Subject: Gantry that draws town plans in sand

Dear design office,

We are an urban research group. We study how visitors read a town plan while it is being drawn, and we need a low XY gantry that draws streets in a bed of sand with a stylus, wipes them out and starts again. We need four machines a year for our exhibitions.

The sand lies 30 mm deep on a flat indoor floor. The field must be at least 1.6 by 1.5 m, and all of it must be both drawn and wiped. Lines should be about 3 mm deep, even to within 1 mm. The axes should travel at 500 mm/s, and a finished drawing should be gone within 15 seconds. In our trials, levelling the sand across the full width took about 100 N.

Everything, moving parts included, must stay within 3.0 by 2.6 m of floor and 400 mm of height, because people look across it. Four of us carry it, so keep it under 100 kg. Sand will get everywhere, and our staff must be able to grease the guides without taking anything apart.

We build the control cabinet, with its stop circuit, and feed it from a 230 V, 10 A outlet. It stands apart and must unplug from the machine. Visitors stay behind our barrier.

This is a middle-priced machine: sound parts, nothing exotic. A small machining and sheet-metal workshop will build it. Four machines cannot pay for moulds or dies, and the workshop's deburring tumbler takes only small plates.

Kind regards,
The exhibition team

## Design

**What the sand and the room ask for**

Drawing loads the stylus with only a few newtons. Wiping sets the forces: 100 N of drag, low down, across the whole width. The other load is the moving bridge, which I estimate at 26 kg with head and blade. Stopping it from 500 mm/s within 14 mm takes 0.5²/(2 × 0.014) = 8.9 m/s², or about 230 N.

**One wide blade**

A 200 mm scraper on the drawing head would need eight passes over a 1.5 m field. At 1.6 m a pass and 500 mm/s that is 26 s, and each pass leaves a ridge. A blade as wide as the field does it in one pass. So the bridge carries both tools: a head that runs along it, and a 1,916 mm blade beneath it on two lifts.

**Two rails, both driven**

A bridge driven at one end only would rack. If half the drag, 50 N, acts at the far rail 2,000 mm away, the moment is 100 N m. Two carriages with guide blocks 44 mm apart would take it with more than 1 kN sideways on each block. Both ends must therefore be driven. A second servo would need its own drive and synchronising. Instead, a 22 x 2 mm aluminium tube links the two X pulleys. With half the rated torque, 3 N m, it twists 0.016 rad, so the far end lags by 0.4 mm.

**Belts for speed**

A 16 mm ball screw with 10 mm lead would have to turn at 3,000 rpm. Over 2 m it whirls below 1,000 rpm, even with both ends fixed. Steel-corded toothed belts, 25 mm wide, have no such limit. A 31-tooth pulley with 5 mm pitch moves 155 mm a turn.

All three axes share one catalogue aluminium profile, 60 x 57 mm, sawn and drilled. It has a closed channel for the returning belt and a seat for a 15 mm ball rail, so no die is needed. End blocks, pulleys, carriages and belt clamps are also common to the three axes. They are machined from 6061, which suits twelve to twenty-four of a kind a year.

**What the drives give**

Each servo gives 1.27 N m. Through a 5:1 planetary gearbox at 95% that makes 6.0 N m, and 6.0 × 2π/0.155 = 244 N at the belt.

- X: wiping at 100 N leaves 144 N, enough for 5.5 m/s². Braking within 14 mm needs 230 N plus some for the turning parts, which uses up the whole 244 N. In fact at least 17 mm lie between the limit sensor and the buffer, and that brings the bridge's share down to 190 N. At the full 244 N the bridge alone stops in 13.3 mm, which leaves under 4 mm, or about 7 ms, for the sensor and the drive to respond. If they take longer, the rubber buffer stops the bridge, as it can even from full speed.
- Y: the 2.8 kg head needs 25 N at the same braking rate. The drive is far too strong, but it saves a second set of parts and spares.
- Speed: 500 mm/s is 968 rpm at the motor, against 3,000.
- Gearbox: 6 N m against a rating of 40 N m.
- Belt clamps: nine teeth at 90 N hold 810 N, against 244 N of pull and about 370 N of pretension.
- Pulley bearings: about 1 kN shared by two, each rated near 4 kN.
- Guide blocks: braking the bridge about 80 mm above the rails puts some 200 N on each, against about 5 kN.

**Keeping the lines even**

The profile's second moment is about 360,000 mm⁴. Across 2,000 mm the head bends the bridge by 27.5 × 2000³/(48 × 70,000 × 360,000) = 0.2 mm, and its own 5 kg/m adds about 0.4 mm.

Each X axis rests on three pads, 980 mm apart, directly over levelling feet. Under 170 N the rail sags 0.13 mm between them. With end pads only, the same sum gives eight times as much. The frame is 40 x 40 mm profile, joined from below by 5 mm stainless plates that the sand hides.

**Stylus, lifts and blade**

Three identical 24 V rod actuators with 50 mm stroke and 200 N do the lifting. Their screws lock themselves, so the tools stay up without power. The stylus draws at 27 mm above the floor, 3 mm into the sand, and retracts to 63 mm. Slots in its bracket set the depth. The blade's edge wipes at 30 mm, level with the sand, as at the stylus's 27 mm it would leave the next drawing no depth. With the lifts fully out, the pins are 88 mm above the floor and the strip reaches 58 mm below them. Whether it fills the grooves at that height has to be tested.

The blade is a 15 x 40 mm aluminium tube with a 2 mm stainless strip. It hangs on two pins, one in a hole and one in a slot. With one lift fully down and the other up, the distance along the blade changes by 50²/(2 × 1,896) = 0.7 mm; the slot gives 1.5 mm either way. The blade floats 1 mm either way on the pins, so two printed PA12 uprights in forks under the bridge take the drag. Each sees up to 52 N, 79 mm below its fork: 4.1 N m, or 16 MPa if the 14 mm bar alone carries it. PA12 breaks near 45 MPa. The 25 x 17 mm flat back, printed in one with the bar, would by itself bring the stress down to 3.4 MPa, low enough for repeated wiping.

**Living in sand**

Guide blocks and bearings are sealed, a strip covers the rail screws, and each end block has a drain underneath. A plugged 5 mm hole in each profile lines up with each grease nipple in turn as the carriage is moved.

The sheet parts are laser-cut stainless steel, bent where needed. The connector plate and the blade strip are too large for the tumbler, so their edges are chamfered 0.3 mm.

**Cables**

One drag chain beside the near rail feeds the bridge: motor cable, encoder cable, two 24 V trunks and an earth lead. Its 75 mm radius is 7.5 times the motor cable's diameter, so that cable must be a flexing type. A smaller chain feeds the head. A junction box under the bridge keeps the number of moving leads down. Everything ends at one housing with five keyed sockets for the cabinet.

**Assembly and service**

The frame is built on trestles, so its screws can be driven from below. The far axis goes on first, then the connecting tube, then the near axis. The carriages are set alike before the tube's couplings are clamped. The bridge, drives, blade, head and cables follow, and the feet go on last. The tube comes out again by slackening both clamps and sliding it deeper into one coupling.

Bridge and head would roll when the machine is tilted for carrying: on end, the 26 kg bridge pulls with 255 N. So the near X axis and the Y axis each have a lock, a forked 3 mm plate on the profile's side. It is slackened, raised 12 mm round the carriage's sensor flag and tightened again. Its two M5 screws, at 2.5 kN each, hold 2 × 2,500 × 0.15 = 750 N by friction. Both locks are lowered before the cabinet is plugged in.

**Check against the brief**

- Field: met. The stylus covers 1,870 x 1,700 mm. The blade runs 40 mm behind it, so 1,830 x 1,700 mm is both drawn and wiped, against 1,600 x 1,500 mm.
- Floor space: met, about 2.73 x 2.36 m of the 3.0 x 2.6 m, including the X motor, the connector and the chain's loop at the end of travel.
- Height: met, 325 mm of 400 mm, at the stylus actuator.
- Mass: 80 kg by estimate, under 100 kg, so met on paper; to be weighed.
- Speed: met, 500 mm/s at 968 of the motor's 3,000 rpm.
- Wiping time: raise the stylus 1.2 s, cross 3.7 s, lower the blade its full stroke 1.7 s, wipe 3.7 s, raise 1.7 s. That is about 12 s of the 15 s if one pass is enough; to be tested.
- Drag of 100 N: met by the drive, with 244 N, and by the uprights in their forks, as worked out above.
- Line depth: 30 − 27 = 3 mm after each wipe; about 0.6 mm of bridge sag and 0.1 mm of rail sag, plus the scatter of the reed switch that stops the stylus, against the 1 mm allowed; to be tested in sand. The stylus covers the remaining 0.3 mm in 0.01 s, so this isn't shown yet. If the scatter is larger, the stylus bracket must be set 14 mm higher in its slots, so that the stylus too draws at its end switch.
- Greasing: met, through the plugged holes.
- Supply: met, 900 W at 230 V is 3.9 A of the 10 A. The cabinet unplugs.
- Four a year without moulds or dies: met, as the made parts are sawn, machined, laser-cut or printed.
- Middle price: not costed; the parts and the workshop's hours have to be priced, and the exhibition team asked what it can spend.

**Weak spots**

- The belts run in open slots, so their life in sand has to be tested.
- The axes have no brakes. If the power is cut while the bridge moves, it coasts, at worst into its rubber buffers with 3.3 J. The stop circuit therefore lets the servos brake, which takes about 0.06 s, and a safety timer cuts their power 0.5 s after the stop; the cabinet's wiring list says so. When the mains fail, the bridge still coasts; that stays open until the barrier is settled.
- There are no guards, so the machine depends on the barrier, and the drives' torque limit is set to the rated 1.27 N m, or 244 N at the belt. A switch on the barrier's gate acts like the stop button. The barrier must keep the moving parts beyond any visitor's reach. That need is missed until its distance and height are worked out with the exhibition team; the model has no barrier.
- The lifts report no position, and timing them is too coarse, as 0.01 s is 0.3 mm, all that the sags leave of the 1 mm allowed. To wipe, they therefore run to their end switches. The strip is 68 mm high to suit; at 74 mm it would run 6 mm deep in the sand. The brackets' slots give 4 mm either way to level the blade.

The open question of the barrier holds up the machine's release.

design.py (build123d, millimetres) builds the pieces and their assembly, and ends with product, the parts list, where each made piece names the folder of its shop programs. Its other words: bodies: what moves as one, the first standing still; joins: how the copies of a body hold; joints: a tree, each at 0 in the pose drawn; loops: pins that close a linkage; couples: gears, screws, belts and cables; cables: drawn only; order: each copy with the way it comes from, and how far; show: about six seconds of the product at work; yearly: how many are made in a year; spec: the ratings, loads, sizes and flows of such a product; drives: what moves each axis; tools: tool points with their payload; tolerances: datums, sizes and fits that matter, by piece. Part 1 of 4:

FILE: design.py
"""Sand-drawing XY gantry: three belt axes on a bolted frame, a stylus, and an erasing blade on two lifts."""
import math
from collections import defaultdict, namedtuple
from contextlib import contextmanager

from build123d import *


# ---------------------------------------------------------------- standard sizes
PITCH = {3: 0.5, 4: 0.7, 5: 0.8, 6: 1, 8: 1.25}
TAP_DRILL = {3: 2.5, 4: 3.3, 5: 4.2, 6: 5, 8: 6.8}
CLEAR = {3: 3.4, 4: 4.5, 5: 5.5, 6: 6.6, 8: 9}
COUNTERBORE = {4: 8, 5: 9.5}
HEAD_SINK = 5.5  # counterbore depth for an M5 cap screw
COUNTERSINK = 2.24  # ISO 10642 head, in screw diameters
LEAD_IN, EDGE_BREAK = 0.5, 0.3
STRIP_T, THIN, THICK, PLATE = 2, 3, 4, 5  # stainless sheet; inside bend radius = thickness

# ---------------------------------------------------------------- frame
RAIL_Y = 1000
BEAM = 40  # catalogue profile 40 x 40, slot 8, sawn from mill lengths
BEAM_SLOT, BEAM_LIP, BEAM_CORE, BEAM_R = 8.2, 4.5, 6.8, 3
BEAM_CAP_T, BEAM_PEG_D, BEAM_PEG_L = 3, BEAM_CORE + 0.05, 14  # caps over the base beams' sawn ends
FOOT_H, FOOT_D, SOLE_T = 30, 40, 3  # the sand lies as deep as the feet are high; rubber soles grip with 450 N
FOOT_STUD, FOOT_HOLE = 18, 24  # into the profile, which leaves 6 either way for levelling
CROSS_X = 1110
BEAM_L, CROSS_L = 2 * CROSS_X + BEAM, 2 * RAIL_Y - BEAM
CORNER_HOLES = [(0, 0), (60, 0), (0, 45), (0, 90)]  # under the sand
CORNER_LEGS = (80, 110)
PAD_XS = (-980, 0, 980)
PAD_L, PAD_SCREW_X = 68, 22
CONNECTOR_AT, CONNECTOR_SCREW_Y = (-215, -80), 88  # from the near left corner, clear of the Y motor's sweep
CONNECTOR_BOX = (60, 160, 60)

# ---------------------------------------------------------------- belt axis: x along it, z up from its underside
AXIS_Z = FOOT_H + BEAM + PLATE
X_PROFILE_L, Y_PROFILE_L = 2160, 1970
AXIS_W, AXIS_H, TOP_SLOT = 60, 57, 32  # the body profile of a catalogue belt axis, sawn from mill lengths
NUT_SLOT_Z, SENSOR_Z, SLOT_MOUTH, SLOT_LIP, SLOT_DEPTH, SLOT_NUT_T = 30, 43.6, 5.3, 1.8, 7.8, 5.2
CHANNEL_TOP, WEB_TOP = 9, 16  # return channel and rail seat
LEDGE_TOP, LEDGE_Y, GUTTER_Z, RAIL_PLAY = 17, 17, 14, 0.5  # the rail lies against the edge of one ledge
SCREW_PORT, DOWEL_PORT = (21, 7), (22.5, 51.5)
PORT_THREAD, DOWEL_D, DOWEL_L = 18, 5, 20
DOWEL_SLOT = (DOWEL_D + 1, DOWEL_D + 0.04)  # of two dowels, one locates in a hole and one clocks in a slot that points at it
SOLE_Y, SOLE_THREAD = 26, 10  # M4 from below
RAIL_W, RAIL_H, RAIL_PITCH, RAIL_SINK = 15, 12.5, 60, 5.3  # EGR15U rail
RAIL_POSITION = 0.4  # zone of the rail's tapped holes, all drilled in one jig of the full length
TAPE_W, TAPE_T = 11, 0.3  # cover strip over the rail's screws
GUIDE_L, GUIDE_STEEL, GUIDE_W, GUIDE_H, GUIDE_GRID, GUIDE_X = 40.1, 23.1, 34, 24, 26, 22  # EGH15SA block
GREASE_X, GREASE_D, NIPPLE_L = 780, 5, 3  # each block in turn stops with its nipple behind this hole in the nut slot
# The buffers, 85 Shore A, meet the keel's horns at X -960 and 948 and at Y 865 either way, and give 6 at full speed.
# It takes 8 to touch a guide block, 9 to bring the stylus to the cross member, 10 to bring a cap to its end block.
BUFFER_W, BUFFER_H, BUFFER_LS = 40, 28, {"Buffer": 70, "Long buffer": 82}
BUFFERS = {X_PROFILE_L: ("Buffer", "Long buffer"), Y_PROFILE_L: ("Buffer", "Buffer")}

BLOCK_L, BLOCK_W, BLOCK_H, BLOCK_EDGE = 60, 70, 60, 0.8
PULLEY_Z = BLOCK_H / 2
POCKET_W, POCKET_H, POCKET_R, CHAMBER_W = 33, 54, 5, 28.4  # the round chamber leads the belt's end about the pulley
HUB_ROOM = (36.4, 40)  # lets the pulley's hubs into the pocket
DRAIN_X, DRAIN_D = -13, 10  # lets sand out underneath
SIDE_GRID, SIDE_THREAD = (44, 28), 10
END_HOLE_Y, END_THREAD = 18, 8.3
LOCK_X = 25  # set screws on the dowels
BEARING_D, BEARING_OD, BEARING_W = 25, 37, 7  # 6805-2RS C3
BEARING_Y, END_PLAY, LIP_BORE, LIP_W = 18, 0.1, 34, 2.4  # outer rings slide in H7, between a lip and a circlip
CIRCLIP_Y, CIRCLIP_GROOVE, CIRCLIP_W = BEARING_Y + BEARING_W, 39, 1.6  # DIN 472 37
COVER_D, COVER_L, COVER_WALL = BEARING_OD + 0.3, 7, 2  # end cover seal 37 x 7; its 1 mm rubber coat, squeezed 16%, and steel cup are one
TEETH, BELT_PITCH, BELT_W, BELT_BACK = 31, 5, 25, 1.5  # HTD 5M
FEED = TEETH * BELT_PITCH
PULLEY_OD, PULLEY_W, PULLEY_L, PULLEY_BORE = 48.2, 26, 2 * BEARING_Y - END_PLAY, 27
GAP_R, GAP_DEPTH, TIP_R = 1.6, 2.2, 0.45  # HTD 5M groove of the toothed bar that the pulleys are cut from
PULLEY_HUB, PULLEY_HUB_L, PULLEY_NOSE, SMALL_LEAD_IN = 34, 34, 28.6, 0.3  # the noses touch the inner rings only
FLANGE_D, FLANGE_T, FLANGE_SEAT, BEAD_D, BEAD_T = 51, 0.8, 35, 36, 0.4
SHAFT_D, SHAFT_MIDDLE, SHAFT_BORE, SHAFT_L = BEARING_D + 0.01, PULLEY_BORE - 0.02, 16, 54  # k5 and g6
PULLEY_KEY_L, PULLEY_KEY_W, PULLEY_KEY_H, KEYSEAT, PULLEY_KEYWAY = 20, 8, 5, 10.4, 15.5  # DIN 6885-3; the last two from the axis

CARRIAGE_L, CARRIAGE_W, CARRIAGE_TOP, CARRIAGE_UNDER, CARRIAGE_EDGE = 206, 50, 72, 58, 1.5
KEEL_L, KEEL_W, KEEL_GAP, KEEL_FOOT_W, KEEL_FOOT_TOP = 100, 30.6, 14, 36, 47
HORN_T, HORN_Z = 7, 30  # stop faces ahead of the guide blocks
KEEL_Z = WEB_TOP + GUIDE_H
PASSAGE_W, PASSAGE_Z, PASSAGE_H = 25.6, 51.5, 5  # for the spare ends of the belt
BAY_W, BAY_TOP, BAY_R = 31, 68, 4.5  # room for a belt clamp
DECK_GRID, DECK_DOWEL_X, DECK_DOWEL_DEPTH = (98, 39), 20, 7
CLAMP_X, CLAMP_L, CLAMP_Z, CLAMP_TOP, CLAMP_NOSE = 55, 46, 48, 67.7, 4  # the chamfered nose runs the whole 5 to the keel
CLAMP_SLIT_Z, CLAMP_SLIT, CLAMP_REACH, CLAMP_GROOVE, CLAMP_GROOVE_Z, CLAMP_TEETH = 54, 1.6, 28, 3.8, 53.6, 9  # 90 N a tooth
TENSION_Z, TENSION_THREAD = 62, 20
CAP_L, CAP_SCREW, WIPER_W = 7, (20, 65), 30
FLAG_L, FLAG_OFFSET, FLAG_T, FLAG_Z, FLAG_STEP, FLAG_TOP, FLAG_SCREW = 24, 6, 4, 41, 59, 71, (7, 65)
SMALL_THREAD = 8
CARRY_XS, CARRY_SCREW_X, CARRY_W, CARRY_GAP, CARRY_RISE = (-150, 155), 20, 56, FLAG_L + 1, 12  # locks on the near X axis and the Y axis
SENSOR_L, SENSOR_OVER = 32, FLAG_L / 2 + 1  # the flag reaches the sensor 1 past the range; from there the bridge brakes in 14

# ---------------------------------------------------------------- drive: z outward from the end block's side
HOUSING_W, HOUSING_H, HOUSING_T, HOUSING_BORE, HOUSING_NECK, HOUSING_FLOOR = 60, 59, 17, 36, 28, 3
SPACER_W, SPACER_T, SPACER_CORNER, GEAR_PLATE_T, SPIGOT_PLAY = 62, 21, 2, 12, 0.06
PILOT_D, PILOT_H, PILOT_SEAT = 40, 3, 4  # 60 mm gearbox output: pilot 40, four M5 on 52
GEAR_PCD, MOTOR_PCD, MOTOR_PILOT = 52, 70, 50  # 60 mm servo flange
GEAR_Z = HOUSING_T + SPACER_T + GEAR_PLATE_T
GEAR_D, GEAR_FRONT, GEAR_RING, GEAR_L, GEAR_SHAFT, GEAR_SCREW_Z = 60, 12, 46, 71, 14, 60
GEAR_MODULE, SUN, PLANET, RING = 0.6, 18, 27, 72
RATIO, PLANET_R = 1 + RING / SUN, GEAR_MODULE * (SUN + PLANET) / 2
MOTOR_W, MOTOR_L, MOTOR_FLANGE = 56, 160, 8
MOTOR_TORQUE, GEAR_EFFICIENCY = 1270, 0.95  # N mm
BELT_PULL = int(MOTOR_TORQUE * RATIO * GEAR_EFFICIENCY * 2 * math.pi / FEED)
HOOD_X, HOOD_Y, HOOD_Z = 42, 8, 50  # the two sockets of the plug hood
HUB_D, JAW_BORE, JAW_H, JAW_ANGLE, JAWS = 32, 18, 10, 36, 3  # jaw coupling
SHAFT_END = (SHAFT_L - BLOCK_W) / 2
MANDREL_D, MANDREL_L, MANDREL_SLIT, HUB_NECK, HUB_BACK, HUB_FACE = 16.08, 22, 18, 22, 5, 14
MANDREL_LAND, MANDREL_BODY = 8, 15.96  # four fingers spring in at the land; the body is a slip fit
CONE_L, CONE_BIG, CONE_SMALL = 10, 13, 10
CLAMP_HUB_Z, CLAMP_HUB_L, CLAMP_HUB_SCREW_X, CLAMP_HUB_SEAT, SLIT = 25, 18, 10.8, 7, 1
KEY_W, KEYWAY_W, KEYWAY = 5, 5.06, 9.3  # DIN 6885 key, h9, on a 14 mm shaft; the hub slides over it in a D10 keyway and is then clamped
TUBE_D, TUBE_WALL, BELLOWS_D, BELLOWS_SEAT, BELLOWS_L, BELLOWS_SCREW_X = 22, 2, 49, 76, 98, 17
TUBE_L = 2 * (RAIL_Y - SHAFT_L / 2 - BELLOWS_SEAT) - 1

# ---------------------------------------------------------------- bridge and head
BRIDGE_X, X_TRAVEL = 45, (-940, 930)
HEAD_Y, Y_TRAVEL = 420, (-850, 850)
ADAPTER_T, DECK_L, ADAPTER_REACH, ADAPTER_HOLE_YS = 8, 112, 150, (50, 135)
BRIDGE_Z = AXIS_Z + CARRIAGE_TOP + ADAPTER_T
HEAD_Z = BRIDGE_Z + CARRIAGE_TOP
HEAD_LEG_X, HEAD_LEG_W, HEAD_LEG_H, HEAD_BOLT_Y, HEAD_BOLT_ZS = 90, 66, 42, 26, (-16, -34)
HEAD_WAIST = 96  # stays 14 off the lift brackets when the buffer is met

# Rod actuator: z down from the top of its gear case, the motor toward +x
STROKE, ROD_D, EYE_D, EYE_Z, EYE_END = 50, 18, 6, -152, 8
CASE_W, CASE_H, CASE_BACK, BARREL_Z = 40, 23, 19, -140
CAN_X, CAN_D, CAN_Z = 38, 38, -96
CASE_SCREWS, CLEVIS_HOLE, LEAD_Z, PLUG_HOLE, SOCKET_BOSS = [(-8, 14), (-8, -14), (50, 0)], 20, -17, 11, 2.5
CASE_SEAMS, SEAM = (-7, BARREL_Z + 5), 0.5  # of the gear case's lid and the barrel's end cap
SPUR_MODULE, WHEEL, IDLER, PINION, SCREW_LEAD = 0.8, 36, 22, 15, 1.5
MAGNET_Z = -39  # in the nut, with the rod drawn in
IDLER_X = SPUR_MODULE * (WHEEL + IDLER) / 2

STYLUS_X, STYLUS_TOP, STYLUS_OUT = 120, 307, 36
SLEEVE_D, SLEEVE_L, SLEEVE_TOP, SLEEVE_LOCK = 26, 64, 8, 10
SHANK_D, SHANK_PLAY, SHANK_L, POINT_L = 6, 0.04, 20, 36
POINT_TAPER = [(4, -2), (1.3, -20), (0.6, -POINT_L)]
LIFT_X, LIFT_Y, LIFT_TOP, LIFT_OUT = 70, 948, 290, 1
LIFT_W, LIFT_SPACER_T, LIFT_SPACER_H, LIFT_SCREW_Y = 42, 14, 20, 11
LIFT_SETTING = 4  # either way in the brackets' slots, to level the blade

# Blade: from the lift rods' centre line, z from the pins. It floats 1 either way on them, so the two forks take the sand's drag.
# At the end of the lifts' stroke its edge is level with the sand.
PIN_Z = LIFT_TOP + EYE_Z - LIFT_OUT
BLADE_L, BLADE_W, BLADE_H, BLADE_WALL, BLADE_TOP, STRIP_H, STRIP_X = 1916, 15, 40, 4, 10, 68, 10
BLADE_X, BLADE_MID = STRIP_X + STRIP_T, BLADE_TOP - BLADE_H / 2
STRIP_SCREW_YS, PIN_SLOT, PIN_HOLE = (-900, -600, -300, 0, 300, 600, 900), 3, 6.4  # the blade can lean further on the pins than in the forks
PIN_D, PIN_HEAD, PIN_HEAD_T, PIN_GRIP, PIN_L, PIN_GROOVE, PIN_GROOVE_W = 5.95, 10, 2, 37, 40.5, 5, 0.8  # DIN 6799 5
UPRIGHT_YS, UPRIGHT_D, UPRIGHT_BACK, UPRIGHT_ZS = (-415, 445), 14, 13, (-29, 75)
UPRIGHT_SCREWS = [(-26, 0), (-26, -20)]
ARM_X, ARM_W, ARM_T, ARM_FACE = LIFT_X + STRIP_X - UPRIGHT_BACK, 24, 18, -10
FORK_H, FORK_GAP, FORK_DEPTH = 46, 14.6, 19.5

# ---------------------------------------------------------------- drag chains
# start, end: the first and last pivot in the chain's plane, as drawn; holes: in an end piece, from its pivot
Chain = namedtuple("Chain", "name pitch width height wall bar floor bend camber links start end holes travel")
X_CHAIN = Chain("X", 33.3, 63, 28, 6.5, 13, 3.5, 25.7, 0.5, 80, (-915, 62), (BRIDGE_X + 105, 171),
                [(-30, -11), (-30, 11)], [x - BRIDGE_X for x in X_TRAVEL])
Y_CHAIN = Chain("Y", 30.5, 26, 24, 5, 15, 3, 37, 0.2, 69, (-880, 167), (HEAD_Y + 12, 257),
                [(-22, 0), (-34, 0)], [y - HEAD_Y for y in Y_TRAVEL])
X_CHAIN_OFF, Y_CHAIN_OFF = 40, 27  # from the profile's side to the chain's middle
RAMP = 12  # the X chain comes down at 8 to 11.6 degrees and its moving end lies steeper, so that no pivot bends backwards
SHELF_Z = AXIS_Z + CARRIAGE_TOP  # the cables run level from the shelf across the carriage
CHAIN_PIN, CHAIN_PLAY, CHAIN_SWAY, CHAIN_END_L = 8, 0.2, 3, 42
HANGER_XS, HANGER_W, HANGER_SCREW_X = (-935, -155, 625, 1030), 58, 20
SUPPORT_YS, SUPPORT_W, SUPPORT_REACH, SUPPORT_TOP = (-620, 10, 300, 640), 40, 48, 8
ANCHOR_Y, ANCHOR_W, ANCHOR_SCREW_X, ANCHOR_NOTCH, TAB_WASHERS = -910, 116, 35, 42, 2
RISER_Y, RISER_X, RISER_W, RISER_HOLES = -16, -24, 32, [(8, 12), (8, 28)]

GREY, EARTH = "#7d8590 plastic", "#5c7038 plastic"  # earth leads
BLACK, ORANGE = "black rubber", "orange rubber"
# name: diameter, finish, lane in the X chain, place along the base connector
LEADS = {"Y motor": (10, ORANGE, -18, -18), "Y encoder": (8, GREY, -5.5, -3),
         "power trunk": (6.5, GREY, 4, 10), "signal trunk": (6.5, GREY, 13, 22), "bridge earth": (3.2, EARTH, 21, 31),
         "X motor": (10, ORANGE, None, -58), "X encoder": (8, GREY, None, -40),
         "X far limit": (2.5, GREY, None, 46), "X near limit": (2.5, GREY, None, 60), "frame earth": (3.2, EARTH, None, 71)}
# From the junction box under the bridge: diameter and finish
BRIDGE_LEADS = {"stylus": (4.5, BLACK), "distributor": (4, GREY), "Y far limit": (2.5, GREY), "Y near limit": (2.5, GREY),
                "near lift": (4.5, BLACK), "far lift": (4.5, BLACK)}
JUNCTION_Y, JUNCTION_BOX, JUNCTION_PORT_Z, JUNCTION_SEAT = -778, (108, 44, 30), -21, 17
JUNCTION_XS = {"power trunk": -44, "signal trunk": -26, "distributor": -10, "stylus": 4, "Y far limit": 18, "Y near limit": 32,
               "near lift": 46, "far lift": 38}
# thread, nut diameter, heights at which nut, grip and tail end, tail diameter
Plug = namedtuple("Plug", "thread d nut grip length tail")
PLUGS = {"Sensor plug": Plug(8, 10, 14, 32, 44, 5), "Power plug": Plug(8, 10, 14, 30, 40, 5.5), "Trunk plug": Plug(12, 15, 14, 34, 46, 8),
         "Motor plug": Plug(12, 15, 9, 14, 17, 12), "Encoder plug": Plug(12, 15, 9, 14, 17, 10)}
PLUG_THREAD, SOCKET_DEPTH, ELBOW_Z, ELBOW_L = 4.5, 5, 12.5, 22
CLIP_XS, CLIP_L = range(-580, 821, 280), 12  # keep the long leads in the sensor slots
Y_LANES = {"stylus": -3, "distributor": 3}
TOOTH_XS, TOOTH_W, LEAD_TIE_X, LEAD_TIE_W = (-51, -40), 10.5, -48, 2.5  # the tooth of the Y chain's fixed end, from its pivot
LUG_L, LUG_Z = 20, 2.8
ENTRY_Z, LANE_RISE = FOOT_H + BEAM + PLATE / 2, 4
TIE_XS, TIE_W, TIE_T = (-38, -16), 4.8, 1.2  # from the middle of the bridge
TIED, TONGUE_Y = ("Y motor", "Y encoder", "power trunk", "signal trunk"), -42  # side by side on the shelf's tongue, from its outer edge
TONGUE_W = sum(LEADS[name][0] for name in TIED)

UP, DOWN, RIGHT, LEFT, BACK, FRONT = (0, 0, 1), (0, 0, -1), (1, 0, 0), (-1, 0, 0), (0, 1, 0), (0, -1, 0)
BOTH = (-1, 1)
ON_BASE, HANGING = (Align.CENTER, Align.CENTER, Align.MIN), (Align.CENTER, Align.CENTER, Align.MAX)


# ================================================================ sketches and features
def at(point, way=UP, x=None):
    """A place whose z axis points along way."""
    return Location(Plane(origin=point, z_dir=way, x_dir=x or (BACK if way[0] else RIGHT)))


def polar(radius, angle):
    return radius * math.cos(math.radians(angle)), radius * math.sin(math.radians(angle))


def grid(length, width):
    return [(sx * length / 2, sy * width / 2) for sx, sy in ((1, 1), (-1, 1), (-1, -1), (1, -1))]


def bolt_circle(diameter):
    return [polar(diameter / 2, 45 + 90 * k) for k in range(4)]


def outline(corners):
    """A face through corners (x, y), or (x, y, radius) where they are rounded."""
    area = sum(a[0] * b[1] - a[1] * b[0] for a, b in zip(corners, corners[1:] + corners[:1]))
    with BuildSketch() as face:
        Polygon(*[c[:2] for c in corners[::1 if area > 0 else -1]], align=None)
        for x, y, radius in (c for c in corners if len(c) == 3):
            fillet(face.vertices().sort_by_distance((x, y, 0))[0], radius)
    return face.sketch


def both_halves(corners):
    """The right half of an outline, and its mirror image."""
    return corners + [(-c[0], *c[1:]) for c in reversed(corners)]


def fold_section(middle, t):
    """The edge of a sheet that is bent along its middle line."""
    ways = [(Vector(b) - Vector(a)).normalized() for a, b in zip(middle, middle[1:])]
    sides = {-1: [], 1: []}
    for point, before, after in zip(middle, ways[:1] + ways, ways + ways[-1:]):
        turn = round(before.cross(after).Z, 6)
        across = Vector(UP).cross(before + after) / (1 + before.dot(after)) * t / 2
        for side, corners in sides.items():
            x, y, _ = Vector(point) + across * side
            corners.append((x, y, t if turn * side > 0 else 2 * t) if turn else (x, y))
    return outline(sides[-1] + sides[1][::-1])


def toothed(module, teeth, root, tip, thinning):
    """Involute teeth of 20 degrees between two radii, the first on +x."""
    pitch, pressure = module * teeth / 2, math.radians(20)
    half = (math.pi * module / 2 - thinning) / (2 * pitch)
    flank = []
    for radius in (root, (root + tip) / 2, tip):
        roll = math.acos(min(1, pitch * math.cos(pressure) / radius))
        flank.append((radius, math.degrees(half + math.tan(pressure) - pressure - math.tan(roll) + roll)))
    tooth = [(r, -a) for r, a in flank] + flank[::-1]
    return outline([polar(r, a + 360 * k / teeth) for k in range(teeth) for r, a in tooth])


def spur(module, teeth):
    return toothed(module, teeth, module * (teeth / 2 - 1.25), module * (teeth / 2 + 0.9), 0.15 * module)


def dowel_slot():
    with BuildSketch() as slot:
        SlotOverall(*DOWEL_SLOT)
    return slot.sketch


def turn_profile(corners, mode=Mode.ADD):
    """Revolves (radius, z) corners about z."""
    revolve(Plane.XZ * outline(corners), Axis.Z, mode=mode)


def rod(d, z0, z1, centre=(0, 0), mode=Mode.ADD):
    with Locations((*centre, z0)):
        Cylinder(d / 2, z1 - z0, align=ON_BASE, mode=mode)


def slab(xs, ys, zs, mode=Mode.ADD):
    with Locations((min(xs), min(ys), min(zs))):
        Box(*(abs(b - a) for a, b in (xs, ys, zs)), align=Align.MIN, mode=mode)


def across(size):
    return -size / 2, size / 2


def drill(places, d, depth):
    with Locations(*places):
        Cylinder(d / 2, depth, align=HANGING, mode=Mode.SUBTRACT)


def core_depth(size, depth):
    return depth + 2 * PITCH[size]


def tap_blind(places, size, depth):
    drill(places, TAP_DRILL[size], core_depth(size, depth))
    drill(places, size, depth)


def countersink(places, size, depth):
    drill(places, CLEAR[size], depth)
    with Locations(*places):
        Cone(size / 2, COUNTERSINK * size / 2, (COUNTERSINK - 1) * size / 2, align=HANGING, mode=Mode.SUBTRACT)


def dowel_seats(hole, slot, depth):
    """A reamed hole, and a slot along its place's x axis, which takes up the scatter of the dowels' distance."""
    drill([hole], DOWEL_D, depth)
    extrude(slot * dowel_slot(), -depth, mode=Mode.SUBTRACT)


def sockets(ports):
    """Round sockets to IEC 61076-2, each with a key; ports: the plug that goes in, and its place."""
    for plug, place in ports:
        drill([place], PLUGS[plug].thread, SOCKET_DEPTH)
        with Locations(place * Pos(PLUGS[plug].thread / 4, 0, -SOCKET_DEPTH)):
            Box(1, 1, 2, align=ON_BASE)


def plug_nose(thread):
    rod(thread, -PLUG_THREAD, 0)
    rod(1.8, -PLUG_THREAD, 2 - PLUG_THREAD, (thread / 4, 0), Mode.SUBTRACT)


def break_edges(sheet, axis):
    """Chamfers the outline of a flat piece that is too large for the tumbler, on both faces."""
    chamfer([edge for face in sheet.faces().filter_by(axis) for edge in face.outer_wire().edges()], EDGE_BREAK)


def rims(part, d, z):
    """The round edges of that diameter at that height."""
    return [e for e in part.edges().filter_by(GeomType.CIRCLE) if abs(e.radius - d / 2) + abs(e.arc_center.Z - z) < 0.01]


# ================================================================ hole patterns that two pieces share
def rail_length(profile):
    return profile - sum(BUFFER_LS[name] for name in BUFFERS[profile])


def rail_middle(profile):
    first, last = BUFFERS[profile]
    return (BUFFER_LS[first] - BUFFER_LS[last]) / 2


def rail_holes(profile):
    count = int((rail_length(profile) - 20) // RAIL_PITCH)
    return [RAIL_PITCH * (k - count / 2) for k in range(count + 1)]


def rail_screws(profile):
    return [at((rail_middle(profile) + x, 0, WEB_TOP)) for x in rail_holes(profile)]


def ports(profile, port):
    return [at((end * profile / 2, side * port[0], port[1]), (end, 0, 0)) for end in BOTH for side in BOTH]


def foot_holes(xs):
    return [at((x, 0, -BEAM / 2), DOWN) for x in xs]


def sole_holes(xs):
    return [at((x, side * SOLE_Y, 0), DOWN) for x in xs for side in BOTH]


ADAPTER_SOLE_XS = [end * (RAIL_Y - y) for end in BOTH for y in ADAPTER_HOLE_YS]
SOLE_XS = {X_PROFILE_L: PAD_XS, Y_PROFILE_L: [*ADAPTER_SOLE_XS, *UPRIGHT_YS, JUNCTION_Y]}
GREASE_HOLE = at((GREASE_X, SLOT_DEPTH - AXIS_W / 2, NUT_SLOT_Z), FRONT)
BLOCK_SIDE_HOLES = [at((x, side * BLOCK_W / 2, z), (0, side, 0)) for side in BOTH for x, z in grid(*SIDE_GRID)]
BLOCK_END_HOLES = [at((-BLOCK_L / 2, side * END_HOLE_Y, 0), LEFT) for side in BOTH]
BLOCK_SCREWS = [at((-BLOCK_L / 2, side * SCREW_PORT[0], SCREW_PORT[1] - PULLEY_Z), LEFT) for side in BOTH]
BLOCK_DOWELS = [at((BLOCK_L / 2, side * DOWEL_PORT[0], DOWEL_PORT[1] - PULLEY_Z), RIGHT) for side in BOTH]
BLOCK_LOCKS = [at((LOCK_X, side * DOWEL_PORT[0], BLOCK_H / 2)) for side in BOTH]
LOCK_THREAD = BLOCK_H - DOWEL_PORT[1]
BLOCK_DRAIN = at((DRAIN_X, 0, -BLOCK_H / 2), DOWN)
LIP_YS = (-CIRCLIP_Y - END_PLAY, -CIRCLIP_Y - END_PLAY - LIP_W)
GUIDE_SCREWS = grid(2 * GUIDE_X, GUIDE_GRID)
DECK_HOLES = [at((x, y, CARRIAGE_TOP)) for x, y in grid(*DECK_GRID)]
DECK_DOWELS = [(end * DECK_DOWEL_X, 0) for end in BOTH]
TENSION_HOLES = [at((end * KEEL_L / 2, 0, TENSION_Z), (end, 0, 0)) for end in BOTH]
CAP_HOLES = ports(CARRIAGE_L, CAP_SCREW)
FLAG_HOLES = [at((end * FLAG_SCREW[0], CARRIAGE_W / 2, FLAG_SCREW[1]), BACK) for end in BOTH]
CLAMP_GROOVES = [at((BELT_PITCH * (k - (CLAMP_TEETH - 1) / 2), KEEL_W / 2, CLAMP_GROOVE_Z), BACK) for k in range(CLAMP_TEETH)]
CLAMP_SCREW = at((CLAMP_L / 2, 0, TENSION_Z), RIGHT)
HOUSING_HOLES = [at((x, y, HOUSING_T)) for x, y in bolt_circle(MOTOR_PCD)]
CLAMP_HUB_SCREW = at((-CLAMP_HUB_SCREW_X, CLAMP_HUB_SEAT, CLAMP_HUB_L / 2), BACK)
SLEEVE_CROSS = at((0, SLEEVE_D / 2, 0), BACK)
SLEEVE_SET = at((-SLEEVE_D / 2, 0, SLEEVE_TOP - SLEEVE_L + SLEEVE_LOCK), LEFT)
STRIP_SCREWS = [(y, BLADE_MID) for y in STRIP_SCREW_YS]
UPRIGHT_HOLES = [(y + dy, z) for y in UPRIGHT_YS for dy, z in UPRIGHT_SCREWS]
BLADE_HOLES = [at((BLADE_X, y, z), LEFT) for y, z in STRIP_SCREWS + UPRIGHT_HOLES]
CONNECTOR_HOLES = [at((CONNECTOR_AT[0], CONNECTOR_AT[1] + end * CONNECTOR_SCREW_Y, PLATE)) for end in BOTH]
TAB_HOLE = at((BLOCK_W / 2 + TAB_WASHERS + THIN, (BLOCK_L - SIDE_GRID[0]) / 2, -SIDE_GRID[1] / 2), RIGHT)


# ================================================================ frame
def beam_section(open_sides):
    """40 x 40 slot 8 profile; a closed side has a skin over its slot."""
    top = BEAM / 2
    room = [(10, top - BEAM_LIP), (10, 13), (4.8, 7.8)]
    with BuildSketch() as section:
        RectangleRounded(BEAM, BEAM, BEAM_R)
        Circle(BEAM_CORE / 2, mode=Mode.SUBTRACT)
        with GridLocations(30, 30, 2, 2):
            Rectangle(5, 5, mode=Mode.SUBTRACT)
        for angle in (0, 90, 180, 270):
            mouth = [(BEAM_SLOT / 2, top if angle in open_sides else top - 2), (BEAM_SLOT / 2, top - BEAM_LIP)]
            add(outline(both_halves(mouth + room)), rotation=angle, mode=Mode.SUBTRACT)
    return section.sketch


def make_base_beam():
    with BuildPart() as beam:
        extrude(Plane.YZ * beam_section((0, 180)), BEAM_L / 2, both=True)
        drill(foot_holes(PAD_XS), CLEAR[8], FOOT_HOLE)
    return beam.part


def make_cross_member():
    with BuildPart() as member:
        extrude(Plane.YZ * beam_section((0, 90, 180, 270)), CROSS_L / 2, both=True)
        drill(foot_holes([0]), CLEAR[8], FOOT_HOLE)
    return member.part


def corner_legs():
    half, (x, y) = BEAM / 2, CORNER_LEGS
    return [(x, -half, 3), (x, half, 3), (half, half, 5), (half, y, 3), (-half, y, 3)]


def make_corner_plate():
    with BuildPart() as plate:
        extrude(outline([(-BEAM / 2, -BEAM / 2, 3), *corner_legs()]), PLATE)
        drill([(x, y, PLATE) for x, y in CORNER_HOLES], CLEAR[8], PLATE)
    return plate.part


def make_connector_plate(dressed=True):
    """The near left corner plate, with a shelf for the base connector."""
    (x, y), edge, side, end = CONNECTOR_AT, -BEAM / 2, CONNECTOR_BOX[0] / 2 + 5, CONNECTOR_SCREW_Y + 12
    shelf = [(edge, 55, 5), (x - side, y + end, 5), (x - side, y - end, 5), (x + side, y - end, 5), (x + side, edge, 10)]
    with BuildPart() as plate:
        extrude(outline(corner_legs() + shelf), PLATE)
        drill([(hx, hy, PLATE) for hx, hy in CORNER_HOLES], CLEAR[8], PLATE)
        drill(CONNECTOR_HOLES, 5, PLATE)
        if dressed:
            break_edges(plate, Axis.Z)
    return plate.part


def make_axis_pad():
    with BuildPart() as pad:
        Box(PAD_L, AXIS_W, PLATE, align=ON_BASE)
        countersink([(end * PAD_SCREW_X, 0, PLATE) for end in BOTH], 5, PLATE)
        drill([(0, side * SOLE_Y, PLATE) for side in BOTH], CLEAR[4], PLATE)
    return pad.part


# ================================================================ belt axis
def axis_section():
    side, lip, floor, mouth = AXIS_W / 2, AXIS_W / 2 - SLOT_LIP, AXIS_W / 2 - SLOT_DEPTH, SLOT_MOUTH / 2
    nut_slot = [(side, NUT_SLOT_Z - mouth), (lip, NUT_SLOT_Z - mouth), (lip, NUT_SLOT_Z - 5.5), (floor, NUT_SLOT_Z - 5.5),
                (floor, NUT_SLOT_Z + 5.5), (lip, NUT_SLOT_Z + 5.5), (lip, NUT_SLOT_Z + mouth), (side, NUT_SLOT_Z + mouth)]
    sensor_slot = [(side, SENSOR_Z - mouth), (lip, SENSOR_Z - mouth), (lip, 37.5), (floor, 37.5),
                   (floor, SENSOR_Z + mouth), (side, SENSOR_Z + mouth)]
    crown = [(side, 49), (25.5, AXIS_H), (21.8, AXIS_H), (21, AXIS_H - 0.8), (20.2, AXIS_H), (TOP_SLOT / 2, AXIS_H)]
    chamber = [(TOP_SLOT / 2, 53), (18.5, 51), (18.5, 48), (floor - 1.8, 46), (floor - 1.8, 22), (27, 22),
               (27, GUTTER_Z), (LEDGE_Y, GUTTER_Z), (LEDGE_Y, LEDGE_TOP)]
    with BuildSketch() as section:
        add(outline(both_halves([(side - 1, 0), (side, 1), *nut_slot, *sensor_slot, *crown, *chamber])))
        add(outline(both_halves([(BELT_W / 2 + 2.5, 3), (BELT_W / 2 + 2.5, CHANNEL_TOP)])), mode=Mode.SUBTRACT)
        with Locations((-RAIL_W / 2, WEB_TOP)):
            Rectangle(RAIL_W + RAIL_PLAY, LEDGE_TOP - WEB_TOP, align=Align.MIN, mode=Mode.SUBTRACT)
        with Locations(*[(s * y, z) for s in BOTH for y, z in (SCREW_PORT, DOWEL_PORT)]):
            Circle(TAP_DRILL[5] / 2, mode=Mode.SUBTRACT)
    return section.sketch


def axis_profile(length):
    with BuildPart() as profile:
        extrude(Plane.YZ.offset(-length / 2) * axis_section(), length)
        drill(ports(length, SCREW_PORT), 5, PORT_THREAD)
        drill(ports(length, DOWEL_PORT), DOWEL_D, DOWEL_L / 2 + 1)
        drill(rail_screws(length), 4, WEB_TOP - CHANNEL_TOP)
        tap_blind(sole_holes(SOLE_XS[length]), 4, SOLE_THREAD)
        drill([GREASE_HOLE], GREASE_D, 2 * SLOT_LIP)
    return profile.part


def make_x_profile():
    return axis_profile(X_PROFILE_L)


def make_y_profile():
    return axis_profile(Y_PROFILE_L)


def make_end_block():
    """Round the pulley's centre; the profile meets its +x face."""
    with BuildPart() as block:
        Box(BLOCK_L, BLOCK_W, BLOCK_H)
        chamfer(block.faces().sort_by(Axis.X)[0].edges(), BLOCK_EDGE)
        with BuildSketch(Plane.YZ):
            RectangleRounded(POCKET_W, POCKET_H, POCKET_R)
            RectangleRounded(*HUB_ROOM, POCKET_R)
        extrude(amount=BLOCK_L / 2, mode=Mode.SUBTRACT)
        drill([at((0, CHAMBER_W / 2, 0), BACK)], POCKET_H, CHAMBER_W)
        drill([at((0, BLOCK_W / 2, 0), BACK)], LIP_BORE, BLOCK_W)
        drill([at((0, BLOCK_W / 2, 0), BACK)], BEARING_OD, BLOCK_W / 2 - LIP_YS[0])
        drill([at((0, -BLOCK_W / 2, 0), FRONT)], BEARING_OD, BLOCK_W / 2 + LIP_YS[1])
        mouths = block.edges().filter_by(GeomType.CIRCLE).group_by(Axis.Y)
        chamfer(mouths[0] + mouths[-1], LEAD_IN)
        drill([at((0, CIRCLIP_Y + CIRCLIP_W, 0), BACK)], CIRCLIP_GROOVE, CIRCLIP_W)
        drill([BLOCK_DRAIN], DRAIN_D, BLOCK_H / 4)
        tap_blind(BLOCK_SIDE_HOLES, 5, SIDE_THREAD)
        tap_blind(BLOCK_END_HOLES, 5, END_THREAD)
        drill(BLOCK_SCREWS, CLEAR[5], BLOCK_L)
        drill(BLOCK_SCREWS, COUNTERBORE[5], HEAD_SINK)
        dowel_seats(*BLOCK_DOWELS, DOWEL_L / 2)
        drill(BLOCK_LOCKS, 4, LOCK_THREAD)
    return block.part


def pulley_section():
    with BuildSketch() as section:
        Circle(PULLEY_OD / 2)
        with PolarLocations(PULLEY_OD / 2 - GAP_DEPTH + GAP_R, TEETH):
            Circle(GAP_R, mode=Mode.SUBTRACT)
        fillet(section.vertices(), TIP_R)
    return section.sketch


def make_pulley(staked=True):
    """The rim of each flange seat is staked over its flange."""
    over_flanges = PULLEY_W + 2 * FLANGE_T
    with BuildPart() as pulley:
        extrude(pulley_section(), PULLEY_W / 2, both=True)
        rod(FLANGE_SEAT, *across(over_flanges if staked else over_flanges + 4 * BEAD_T))
        if staked:
            with Locations(*[(0, 0, end * (over_flanges + BEAD_T) / 2) for end in BOTH]):
                Cylinder(BEAD_D / 2, BEAD_T)
        rod(PULLEY_HUB, *across(PULLEY_HUB_L))
        rod(PULLEY_NOSE, *across(PULLEY_L))
        Hole(PULLEY_BORE / 2)
        chamfer([e for end in BOTH for e in rims(pulley, PULLEY_BORE, end * PULLEY_L / 2)], SMALL_LEAD_IN)
        slab((0, PULLEY_KEYWAY), across(PULLEY_KEY_W), across(PULLEY_L), Mode.SUBTRACT)
    return pulley.part


def make_pulley_flange():
    with BuildPart() as flange:
        rod(FLANGE_D, 0, FLANGE_T)
        Hole(FLANGE_SEAT / 2 + 0.1)
    return flange.part


def make_pulley_shaft():
    """The pulley slides onto its middle; each bearing is pressed up to a shoulder."""
    with BuildPart() as shaft:
        rod(SHAFT_D, *across(SHAFT_L))
        Hole(SHAFT_BORE / 2)
        chamfer(shaft.edges().filter_by(GeomType.CIRCLE), LEAD_IN)
        with BuildSketch():
            Circle(SHAFT_MIDDLE / 2)
            Circle(SHAFT_BORE / 2, mode=Mode.SUBTRACT)
        extrude(amount=BEARING_Y, both=True)
        chamfer([e for end in BOTH for e in rims(shaft, SHAFT_MIDDLE, end * BEARING_Y)], SMALL_LEAD_IN)
        with BuildSketch(Plane.YZ.offset(KEYSEAT)):
            SlotOverall(PULLEY_KEY_L, PULLEY_KEY_W, rotation=90)
        extrude(amount=PULLEY_KEY_H, mode=Mode.SUBTRACT)
    return shaft.part


def buffer_block(name):
    with BuildPart() as buffer:
        Box(BUFFER_LS[name], BUFFER_W, BUFFER_H)
    return buffer.part


def make_buffer():
    return buffer_block("Buffer")


def make_long_buffer():
    """Stops the bridge before the stylus reaches the cross member."""
    return buffer_block("Long buffer")


def make_carriage():
    with BuildPart() as carriage:
        slab(across(CARRIAGE_L), across(CARRIAGE_W), (CARRIAGE_UNDER, CARRIAGE_TOP))
        chamfer(carriage.edges().filter_by(Axis.X).group_by(Axis.Z)[-1], CARRIAGE_EDGE)
        slab(across(KEEL_L), across(KEEL_W), (KEEL_FOOT_TOP, CARRIAGE_UNDER))
        slab(across(KEEL_L), across(KEEL_FOOT_W), (HORN_Z, KEEL_FOOT_TOP))
        slab(across(KEEL_L - 2 * HORN_T), across(KEEL_FOOT_W), (HORN_Z, KEEL_Z), Mode.SUBTRACT)
        slab(across(KEEL_L), across(KEEL_GAP), (HORN_Z, PASSAGE_Z), Mode.SUBTRACT)
        slab(across(KEEL_L), across(PASSAGE_W), (PASSAGE_Z, PASSAGE_Z + PASSAGE_H), Mode.SUBTRACT)
        with BuildSketch(Plane.XY.offset(CARRIAGE_UNDER)):
            with Locations((-KEEL_L, 0), (KEEL_L, 0)):
                RectangleRounded(KEEL_L, BAY_W, BAY_R)
        extrude(amount=BAY_TOP - CARRIAGE_UNDER, mode=Mode.SUBTRACT)
        screws = [(x, y, CARRIAGE_TOP) for x, y in GUIDE_SCREWS]
        drill(screws, COUNTERBORE[4], CARRIAGE_TOP - KEEL_FOOT_TOP)
        drill(screws, CLEAR[4], CARRIAGE_TOP - KEEL_Z)
        drill(DECK_HOLES, 5, CARRIAGE_TOP - CARRIAGE_UNDER)
        drill([(x, y, CARRIAGE_TOP) for x, y in DECK_DOWELS], DOWEL_D, DECK_DOWEL_DEPTH)
        tap_blind(TENSION_HOLES, 5, TENSION_THREAD)
        tap_blind(CAP_HOLES + FLAG_HOLES, 3, SMALL_THREAD)
    return carriage.part


def make_belt_clamp():
    """The belt's end slides into the slit from the side, its teeth into the grooves."""
    with BuildPart() as clamp:
        slab(across(CLAMP_L), across(KEEL_W), (CLAMP_Z, CLAMP_TOP))
        chamfer(clamp.edges().filter_by(Axis.Z).group_by(Axis.X)[0], CLAMP_NOSE)
        drill(CLAMP_GROOVES, CLAMP_GROOVE, CLAMP_REACH)
        slab(across(CLAMP_L), (KEEL_W / 2 - CLAMP_REACH, KEEL_W / 2), (CLAMP_SLIT_Z, CLAMP_SLIT_Z + CLAMP_SLIT), Mode.SUBTRACT)
        with Locations(CLAMP_SCREW):
            CounterBoreHole(CLEAR[5] / 2, COUNTERBORE[5] / 2, HEAD_SINK)
    return clamp.part


def make_carriage_cap():
    with BuildPart() as cap:
        slab((0, CAP_L), across(CARRIAGE_W), (CARRIAGE_UNDER, CARRIAGE_TOP))
        chamfer(cap.edges().filter_by(Axis.X).group_by(Axis.Z)[-1], CARRIAGE_EDGE)
        slab((0, CAP_L), across(WIPER_W + 0.4), (CARRIAGE_UNDER, CARRIAGE_TOP), Mode.SUBTRACT)
        slab((2, CAP_L - 2), across(WIPER_W + 0.4), (CARRIAGE_UNDER, CARRIAGE_TOP - 2))
        countersink([at((CAP_L, side * CAP_SCREW[0], CAP_SCREW[1]), RIGHT) for side in BOTH], 3, CAP_L)
    return cap.part


def make_wiper():
    """Straddles the cap; its tongue hooks under the carriage's roof, its lip shuts the clamp's bay down to the belt."""
    lip, top, roof = CLAMP_SLIT_Z + CLAMP_SLIT + 0.4, CARRIAGE_TOP, BAY_TOP - 0.2
    edge = [(CAP_L, lip), (CAP_L, top, 1.5), (0, top), (0, roof), (-1.5, roof), (-1.5, roof - 1.5), (1.8, roof - 1.5),
            (1.8, top - 2), (CAP_L - 1.8, top - 2), (CAP_L - 1.8, lip)]
    with BuildPart() as wiper:
        extrude(Plane.XZ * outline(edge), WIPER_W / 2, both=True)
    return wiper.part


def make_sensor_flag():
    with BuildPart() as flag:
        slab(across(FLAG_L), (0, FLAG_OFFSET + FLAG_T), (FLAG_Z, FLAG_TOP))
        slab(across(FLAG_L), (0, FLAG_OFFSET), (FLAG_Z, FLAG_STEP), Mode.SUBTRACT)
        drill([at((end * FLAG_SCREW[0], 0, FLAG_SCREW[1]), FRONT) for end in BOTH], CLEAR[3], FLAG_OFFSET + FLAG_T)
    return flag.part


def make_carrying_lock():
    """Flat on a profile, y down from its screws. Raised by its slots, it takes the sensor flag between its teeth."""
    half = [(CARRY_GAP / 2, 3), (CARRY_GAP / 2, -SUPPORT_TOP), (CARRY_W / 2, -SUPPORT_TOP, 2), (CARRY_W / 2, 20, 2)]
    with BuildPart() as lock:
        extrude(outline(both_halves(half)), THIN)
        with BuildSketch():
            with Locations(*[(side * CARRY_SCREW_X, CARRY_RISE / 2) for side in BOTH]):
                SlotCenterToCenter(CARRY_RISE, CLEAR[5], rotation=90)
        extrude(amount=THIN, mode=Mode.SUBTRACT)
    return lock.part


# ================================================================ drive train
def flange_outline():
    x, y = SPACER_W / 2, HOUSING_H / 2
    return outline(both_halves([(x - SPACER_CORNER, -y), (x, SPACER_CORNER - y), (x, y - SPACER_CORNER), (x - SPACER_CORNER, y)]))


def jaw_outline():
    with BuildSketch() as jaws:
        with PolarLocations(0, JAWS):
            add(outline([(0, 0), polar(HUB_D, -JAW_ANGLE / 2), polar(HUB_D, JAW_ANGLE / 2)]))
        Circle(HUB_D / 2, mode=Mode.INTERSECT)
        Circle(JAW_BORE / 2, mode=Mode.SUBTRACT)
    return jaws.sketch


def make_coupling_housing():
    with BuildPart() as housing:
        slab(across(HOUSING_W), across(HOUSING_H), (0, HOUSING_T))
        rod(BEARING_OD - SPIGOT_PLAY, -PILOT_H, 0)
        rod(PILOT_D - SPIGOT_PLAY, HOUSING_T, HOUSING_T + PILOT_H)
        chamfer(rims(housing, BEARING_OD - SPIGOT_PLAY, -PILOT_H) + rims(housing, PILOT_D - SPIGOT_PLAY, HOUSING_T + PILOT_H), LEAD_IN)
        Hole(HOUSING_NECK / 2)
        rod(HOUSING_BORE, HOUSING_FLOOR, HOUSING_T + PILOT_H, mode=Mode.SUBTRACT)
        with Locations(*[(x, y, HOUSING_T) for x, y in grid(*SIDE_GRID)]):
            CounterBoreHole(CLEAR[5] / 2, COUNTERBORE[5] / 2, HEAD_SINK)
        drill(HOUSING_HOLES, 4, HOUSING_T)
    return housing.part


def make_coupling_spacer():
    with BuildPart() as spacer:
        extrude(flange_outline(), SPACER_T)
        Hole(PILOT_D / 2)
        chamfer(spacer.edges().filter_by(GeomType.CIRCLE), LEAD_IN)
        drill([(x, y, SPACER_T) for x, y in bolt_circle(MOTOR_PCD)], CLEAR[4], SPACER_T)
    return spacer.part


def make_gearbox_plate():
    with BuildPart() as plate:
        extrude(flange_outline(), GEAR_PLATE_T)
        rod(PILOT_D - SPIGOT_PLAY, -PILOT_H, 0)
        Hole(HOUSING_BORE / 2)
        drill([(0, 0, GEAR_PLATE_T)], PILOT_D, PILOT_SEAT)
        chamfer(rims(plate, PILOT_D - SPIGOT_PLAY, -PILOT_H) + rims(plate, PILOT_D, GEAR_PLATE_T), LEAD_IN)
        with Locations(*[at((x, y, 0), DOWN) for x, y in bolt_circle(GEAR_PCD)]):
            CounterBoreHole(CLEAR[5] / 2, COUNTERBORE[5] / 2, HEAD_SINK)
        drill([(x, y, GEAR_PLATE_T) for x, y in bolt_circle(MOTOR_PCD)], CLEAR[4], GEAR_PLATE_T)
    return plate.part


def make_expanding_hub():
    """The cone spreads its cross-slit mandrel in the pulley shaft."""
    tip = SHAFT_END - MANDREL_L
    with BuildPart() as hub:
        turn_profile([(CONE_BIG / 2, tip), (MANDREL_D / 2 - LEAD_IN, tip), (MANDREL_D / 2, tip + LEAD_IN),
                      (MANDREL_D / 2, tip + MANDREL_LAND), (MANDREL_BODY / 2, tip + MANDREL_LAND + 1), (MANDREL_BODY / 2, SHAFT_END),
                      (HUB_NECK / 2, SHAFT_END), (HUB_NECK / 2, HUB_BACK), (HUB_D / 2, HUB_BACK), (HUB_D / 2, HUB_FACE),
                      (0, HUB_FACE), (0, tip + MANDREL_SLIT), (CONE_SMALL / 2, tip + MANDREL_SLIT), (CONE_SMALL / 2, tip + CONE_L)])
        with Locations((0, 0, HUB_FACE)):
            CounterBoreHole(CLEAR[5] / 2, COUNTERBORE[5] / 2, HEAD_SINK)
        extrude(Plane.XY.offset(HUB_FACE) * jaw_outline(), JAW_H)
        slab(across(HUB_D), across(SLIT), (tip, tip + MANDREL_SLIT), Mode.SUBTRACT)
        slab(across(SLIT), across(HUB_D), (tip, tip + MANDREL_SLIT), Mode.SUBTRACT)
    return hub.part


def make_expander_cone():
    with BuildPart() as cone:
        Cone(CONE_BIG / 2, CONE_SMALL / 2, CONE_L, align=ON_BASE)
        drill([(0, 0, CONE_L)], 5, CONE_L)
    return cone.part


def make_clamp_hub():
    with BuildPart() as hub:
        rod(HUB_D, 0, CLAMP_HUB_L)
        Hole(GEAR_SHAFT / 2)
        chamfer(rims(hub, GEAR_SHAFT, CLAMP_HUB_L) + rims(hub, HUB_D, CLAMP_HUB_L), LEAD_IN)
        extrude(jaw_outline(), -JAW_H)
        slab((0, KEYWAY), across(KEYWAY_W), (-JAW_H, CLAMP_HUB_L), Mode.SUBTRACT)
        slab((-HUB_D, 0), across(SLIT), (0, CLAMP_HUB_L), Mode.SUBTRACT)
        drill([CLAMP_HUB_SCREW * Pos(0, 0, HUB_D)], COUNTERBORE[4], HUB_D)
        drill([CLAMP_HUB_SCREW], CLEAR[4], CLAMP_HUB_SEAT)
        drill([CLAMP_HUB_SCREW], 4, HUB_D)
    return hub.part


def make_connecting_shaft():
    """With both clamps slack it slides deeper into one coupling and lifts out of the other."""
    with BuildPart() as tube:
        rod(TUBE_D, *across(TUBE_L))
        Hole(TUBE_D / 2 - TUBE_WALL)
    return tube.part


# ================================================================ bridge, head and blade
def adapter_outline():
    return outline(both_halves([(DECK_L / 2, -28, 3), (DECK_L / 2, 28, 3), (AXIS_W / 2, 28, 7), (AXIS_W / 2, ADAPTER_REACH, 3)]))


ADAPTER_HOLES = [(side * SOLE_Y, y) for y in ADAPTER_HOLE_YS for side in BOTH]
ADAPTER_DOWELS = [at((x, y, ADAPTER_T)) for x, y in DECK_DOWELS]


def make_bridge_adapter():
    with BuildPart() as adapter:
        extrude(adapter_outline(), ADAPTER_T)
        countersink([(x, y, ADAPTER_T) for x, y in grid(*DECK_GRID)], 5, ADAPTER_T)
        dowel_seats(*ADAPTER_DOWELS, ADAPTER_T)
        drill([(x, y, ADAPTER_T) for x, y in ADAPTER_HOLES], CLEAR[4], ADAPTER_T)
    return adapter.part


def make_head_plate():
    left, leg = -CARRIAGE_W / 2, HEAD_LEG_X + THICK / 2
    half = [(left, DECK_L / 2, 3), (26, DECK_L / 2, 5), (40, HEAD_WAIST / 2, 5), (68, HEAD_WAIST / 2, 5),
            (80, HEAD_LEG_W / 2, 5), (leg + THICK, HEAD_LEG_W / 2)]
    with BuildPart() as plate:
        extrude(Plane.XZ * fold_section([(left, THICK / 2), (leg, THICK / 2), (leg, -HEAD_LEG_H)], THICK), DECK_L, both=True)
        extrude(outline(half + [(x, -y, *r) for x, y, *r in reversed(half)]), DECK_L, both=True, mode=Mode.INTERSECT)
        fillet(plate.edges().filter_by(Axis.X).group_by(Axis.Z)[0], 3)
        drill([(y, x, THICK) for x, y in grid(*DECK_GRID)], CLEAR[5], THICK)
        drill(RISER_FOOT_HOLES, 4, THICK)
        drill([at((HEAD_LEG_X, side * HEAD_BOLT_Y, z), LEFT) for side in BOTH for z in HEAD_BOLT_ZS], CLEAR[5], THICK)
    return plate.part


RISER_FOOT_HOLES = [at((side * GUIDE_GRID / 2, -GUIDE_X, THICK)) for side in BOTH]
STYLUS_BACK = HEAD_LEG_X + THICK - STYLUS_X
LIFT_BACK = AXIS_W / 2 + LIFT_SPACER_T - LIFT_X


def actuator_bracket(back, width, drop, nose):
    """An angle whose top lies on the actuator's gear case; back is its outer face."""
    leg, front = back + THICK / 2, CAN_X + CASE_W / 2 + 1
    half = [(back - 1, width / 2), *([(-12, width / 2)] if width > LIFT_W else []), (front, LIFT_W / 2, nose)]
    with BuildPart() as bracket:
        extrude(Plane.XZ * fold_section([(front + 1, THICK / 2), (leg, THICK / 2), (leg, -drop)], THICK), width, both=True)
        extrude(outline(half + [(x, -y, *r) for x, y, *r in reversed(half)]), 2 * drop, both=True, mode=Mode.INTERSECT)
        fillet(bracket.edges().filter_by(Axis.X).group_by(Axis.Z)[0], 3)
        drill([(0, 0, THICK)], CLEVIS_HOLE, THICK)
        drill([(x, y, THICK) for x, y in CASE_SCREWS], CLEAR[4], THICK)
        drill([at((back, 0, LEAD_Z), LEFT)], PLUG_HOLE, THICK)
    return bracket.part

def make_stylus_bracket():
    with BuildPart() as bracket:
        add(actuator_bracket(STYLUS_BACK, HEAD_LEG_W, 142, 8))
        with BuildSketch(Plane.YZ.offset(STYLUS_BACK)):
            with Locations(*[(side * HEAD_BOLT_Y, -86) for side in BOTH]):
                SlotOverall(100, CLEAR[5], rotation=90)  # sets the stylus's depth
        extrude(amount=THICK, mode=Mode.SUBTRACT)
    return bracket.part


def make_lift_bracket():
    screw_z = BRIDGE_Z + NUT_SLOT_Z - LIFT_TOP
    with BuildPart() as bracket:
        add(actuator_bracket(LIFT_BACK, LIFT_W, LIFT_SPACER_H / 2 + LIFT_SETTING - screw_z, 18))
        with BuildSketch(Plane.YZ.offset(LIFT_BACK)):
            with Locations(*[(side * LIFT_SCREW_Y, screw_z) for side in BOTH]):
                SlotCenterToCenter(2 * LIFT_SETTING, CLEAR[5], rotation=90)
        extrude(amount=THICK, mode=Mode.SUBTRACT)
    return bracket.part


def make_lift_spacer():
    with BuildPart() as spacer:
        slab(across(LIFT_W), across(LIFT_SPACER_H), (0, LIFT_SPACER_T))
        drill([(side * LIFT_SCREW_Y, 0, LIFT_SPACER_T) for side in BOTH], CLEAR[5], LIFT_SPACER_T)
    return spacer.part


def make_stylus_sleeve():
    """Round the rod's eye."""
    with BuildPart() as sleeve:
        rod(SLEEVE_D, SLEEVE_TOP - SLEEVE_L, SLEEVE_TOP)
        drill([(0, 0, SLEEVE_TOP)], ROD_D, SLEEVE_TOP + EYE_END)
        drill([at((0, 0, SLEEVE_TOP - SLEEVE_L), DOWN)], SHANK_D, SLEEVE_L)
        chamfer([e for z in (SLEEVE_TOP, SLEEVE_TOP - SLEEVE_L) for d in (SLEEVE_D, ROD_D, SHANK_D) for e in rims(sleeve, d, z)], LEAD_IN)
        drill([SLEEVE_CROSS], 6, SLEEVE_D)
        drill([SLEEVE_SET], 4, SLEEVE_D / 2)
    return sleeve.part


def make_stylus_point():
    shank = (SHANK_D - SHANK_PLAY) / 2
    with BuildPart() as point:
        turn_profile([(0, SHANK_L), (shank - LEAD_IN, SHANK_L), (shank, SHANK_L - LEAD_IN), (shank, 0), (POINT_TAPER[0][0], 0),
                      *POINT_TAPER, (0, -POINT_L)])
    return point.part


def pin_holes(d):
    with BuildSketch() as holes:
        with Locations((-LIFT_Y, 0)):
            Circle(d / 2)
        with Locations((LIFT_Y, 0)):
            SlotCenterToCenter(PIN_SLOT, d)
    return holes.sketch


def make_blade_tube():
    with BuildPart() as tube:
        with BuildSketch(Plane.XZ):
            with Locations((BLADE_X + BLADE_W / 2, BLADE_MID)):
                Rectangle(BLADE_W, BLADE_H)
                Rectangle(BLADE_W - 2 * BLADE_WALL, BLADE_H - 2 * BLADE_WALL, mode=Mode.SUBTRACT)
        extrude(amount=BLADE_L / 2, both=True)
        extrude(Plane.YZ.offset(BLADE_X) * pin_holes(PIN_HOLE), BLADE_W, mode=Mode.SUBTRACT)
        drill(BLADE_HOLES, 4, BLADE_WALL)
    return tube.part


def make_blade_strip(dressed=True):
    with BuildPart() as strip:
        with BuildSketch(Plane.YZ.offset(STRIP_X)):
            with Locations((0, BLADE_TOP - STRIP_H / 2)):
                RectangleRounded(BLADE_L, STRIP_H, 2)
            with Locations(*STRIP_SCREWS, *UPRIGHT_HOLES):
                Circle(CLEAR[4] / 2, mode=Mode.SUBTRACT)
            add(pin_holes(PIN_HOLE + 0.6), mode=Mode.SUBTRACT)
        extrude(amount=STRIP_T)
        if dressed:
            break_edges(strip, Axis.X)
    return strip.part


def make_blade_pin():
    r, groove = PIN_D / 2, PIN_GRIP + PIN_GROOVE_W
    with BuildPart() as pin:
        turn_profile([(0, -PIN_HEAD_T), (PIN_HEAD / 2, -PIN_HEAD_T), (PIN_HEAD / 2, 0), (r, 0), (r, PIN_GRIP), (PIN_GROOVE / 2, PIN_GRIP),
                      (PIN_GROOVE / 2, groove), (r, groove), (r, PIN_L - LEAD_IN), (r - LEAD_IN, PIN_L), (0, PIN_L)])
    return pin.part


def make_blade_guide():
    """The upright on the blade: a round bar that slides in the guide arm, on a flat back."""
    with BuildPart() as guide:
        with BuildSketch(Plane.XY.offset(UPRIGHT_ZS[0])):
            add(outline([(-4, 0), (-4, -38, 1.5), (UPRIGHT_BACK, -38, 1.5), (UPRIGHT_BACK, -13, 1.5), (4, -13), (4, 0)]))
            Circle(UPRIGHT_D / 2)
            Circle(3, mode=Mode.SUBTRACT)
        extrude(amount=UPRIGHT_ZS[1] - UPRIGHT_ZS[0])
        drill([at((UPRIGHT_BACK, y, z), RIGHT) for y, z in UPRIGHT_SCREWS], CLEAR[4], 2 * UPRIGHT_BACK)
    return guide.part


def arm_outline():
    left, near, far = -AXIS_W / 2 - 2, ARM_X - ARM_W / 2, ARM_X + ARM_W / 2
    return outline([(left, 0), (left, -ARM_T, 2), (near, -ARM_T, 7), (near, -FORK_H, 2), (far, -FORK_H, 2), (far, 0, 2)])


ARM_HOLES = [at((side * SOLE_Y, 0, 0)) for side in BOTH]


def make_guide_arm():
    """Its fork holds the upright's bar against the drag, and lets it shift along the bridge."""
    with BuildPart() as arm:
        extrude(Plane.XZ.offset(-ARM_FACE) * arm_outline(), -ARM_W)
        slab((ARM_X - FORK_GAP / 2, ARM_X + FORK_GAP / 2), (ARM_FACE, ARM_FACE + FORK_DEPTH), (-FORK_H, 0), Mode.SUBTRACT)
        lips = arm.edges().filter_by(Axis.Z).group_by(Axis.Y)[0]
        chamfer(lips.sort_by_distance((ARM_X, ARM_FACE, -FORK_H / 2))[:2], LEAD_IN)
        drill(ARM_HOLES, CLEAR[4], ARM_T)
    return arm.part


# ================================================================ chain brackets; those on a profile are drawn from its nut slot, reaching toward -y
HANGER_FLOOR = X_CHAIN.start[1] - X_CHAIN.height / 2 - AXIS_Z - NUT_SLOT_Z
SUPPORT_FLOOR = Y_CHAIN.start[1] - Y_CHAIN.height / 2 - BRIDGE_Z - NUT_SLOT_Z
BRIDGE_END = Y_PROFILE_L / 2 + BLOCK_L
X_CHAIN_Y, Y_CHAIN_X = -RAIL_Y - AXIS_W / 2 - X_CHAIN_OFF, -AXIS_W / 2 - Y_CHAIN_OFF
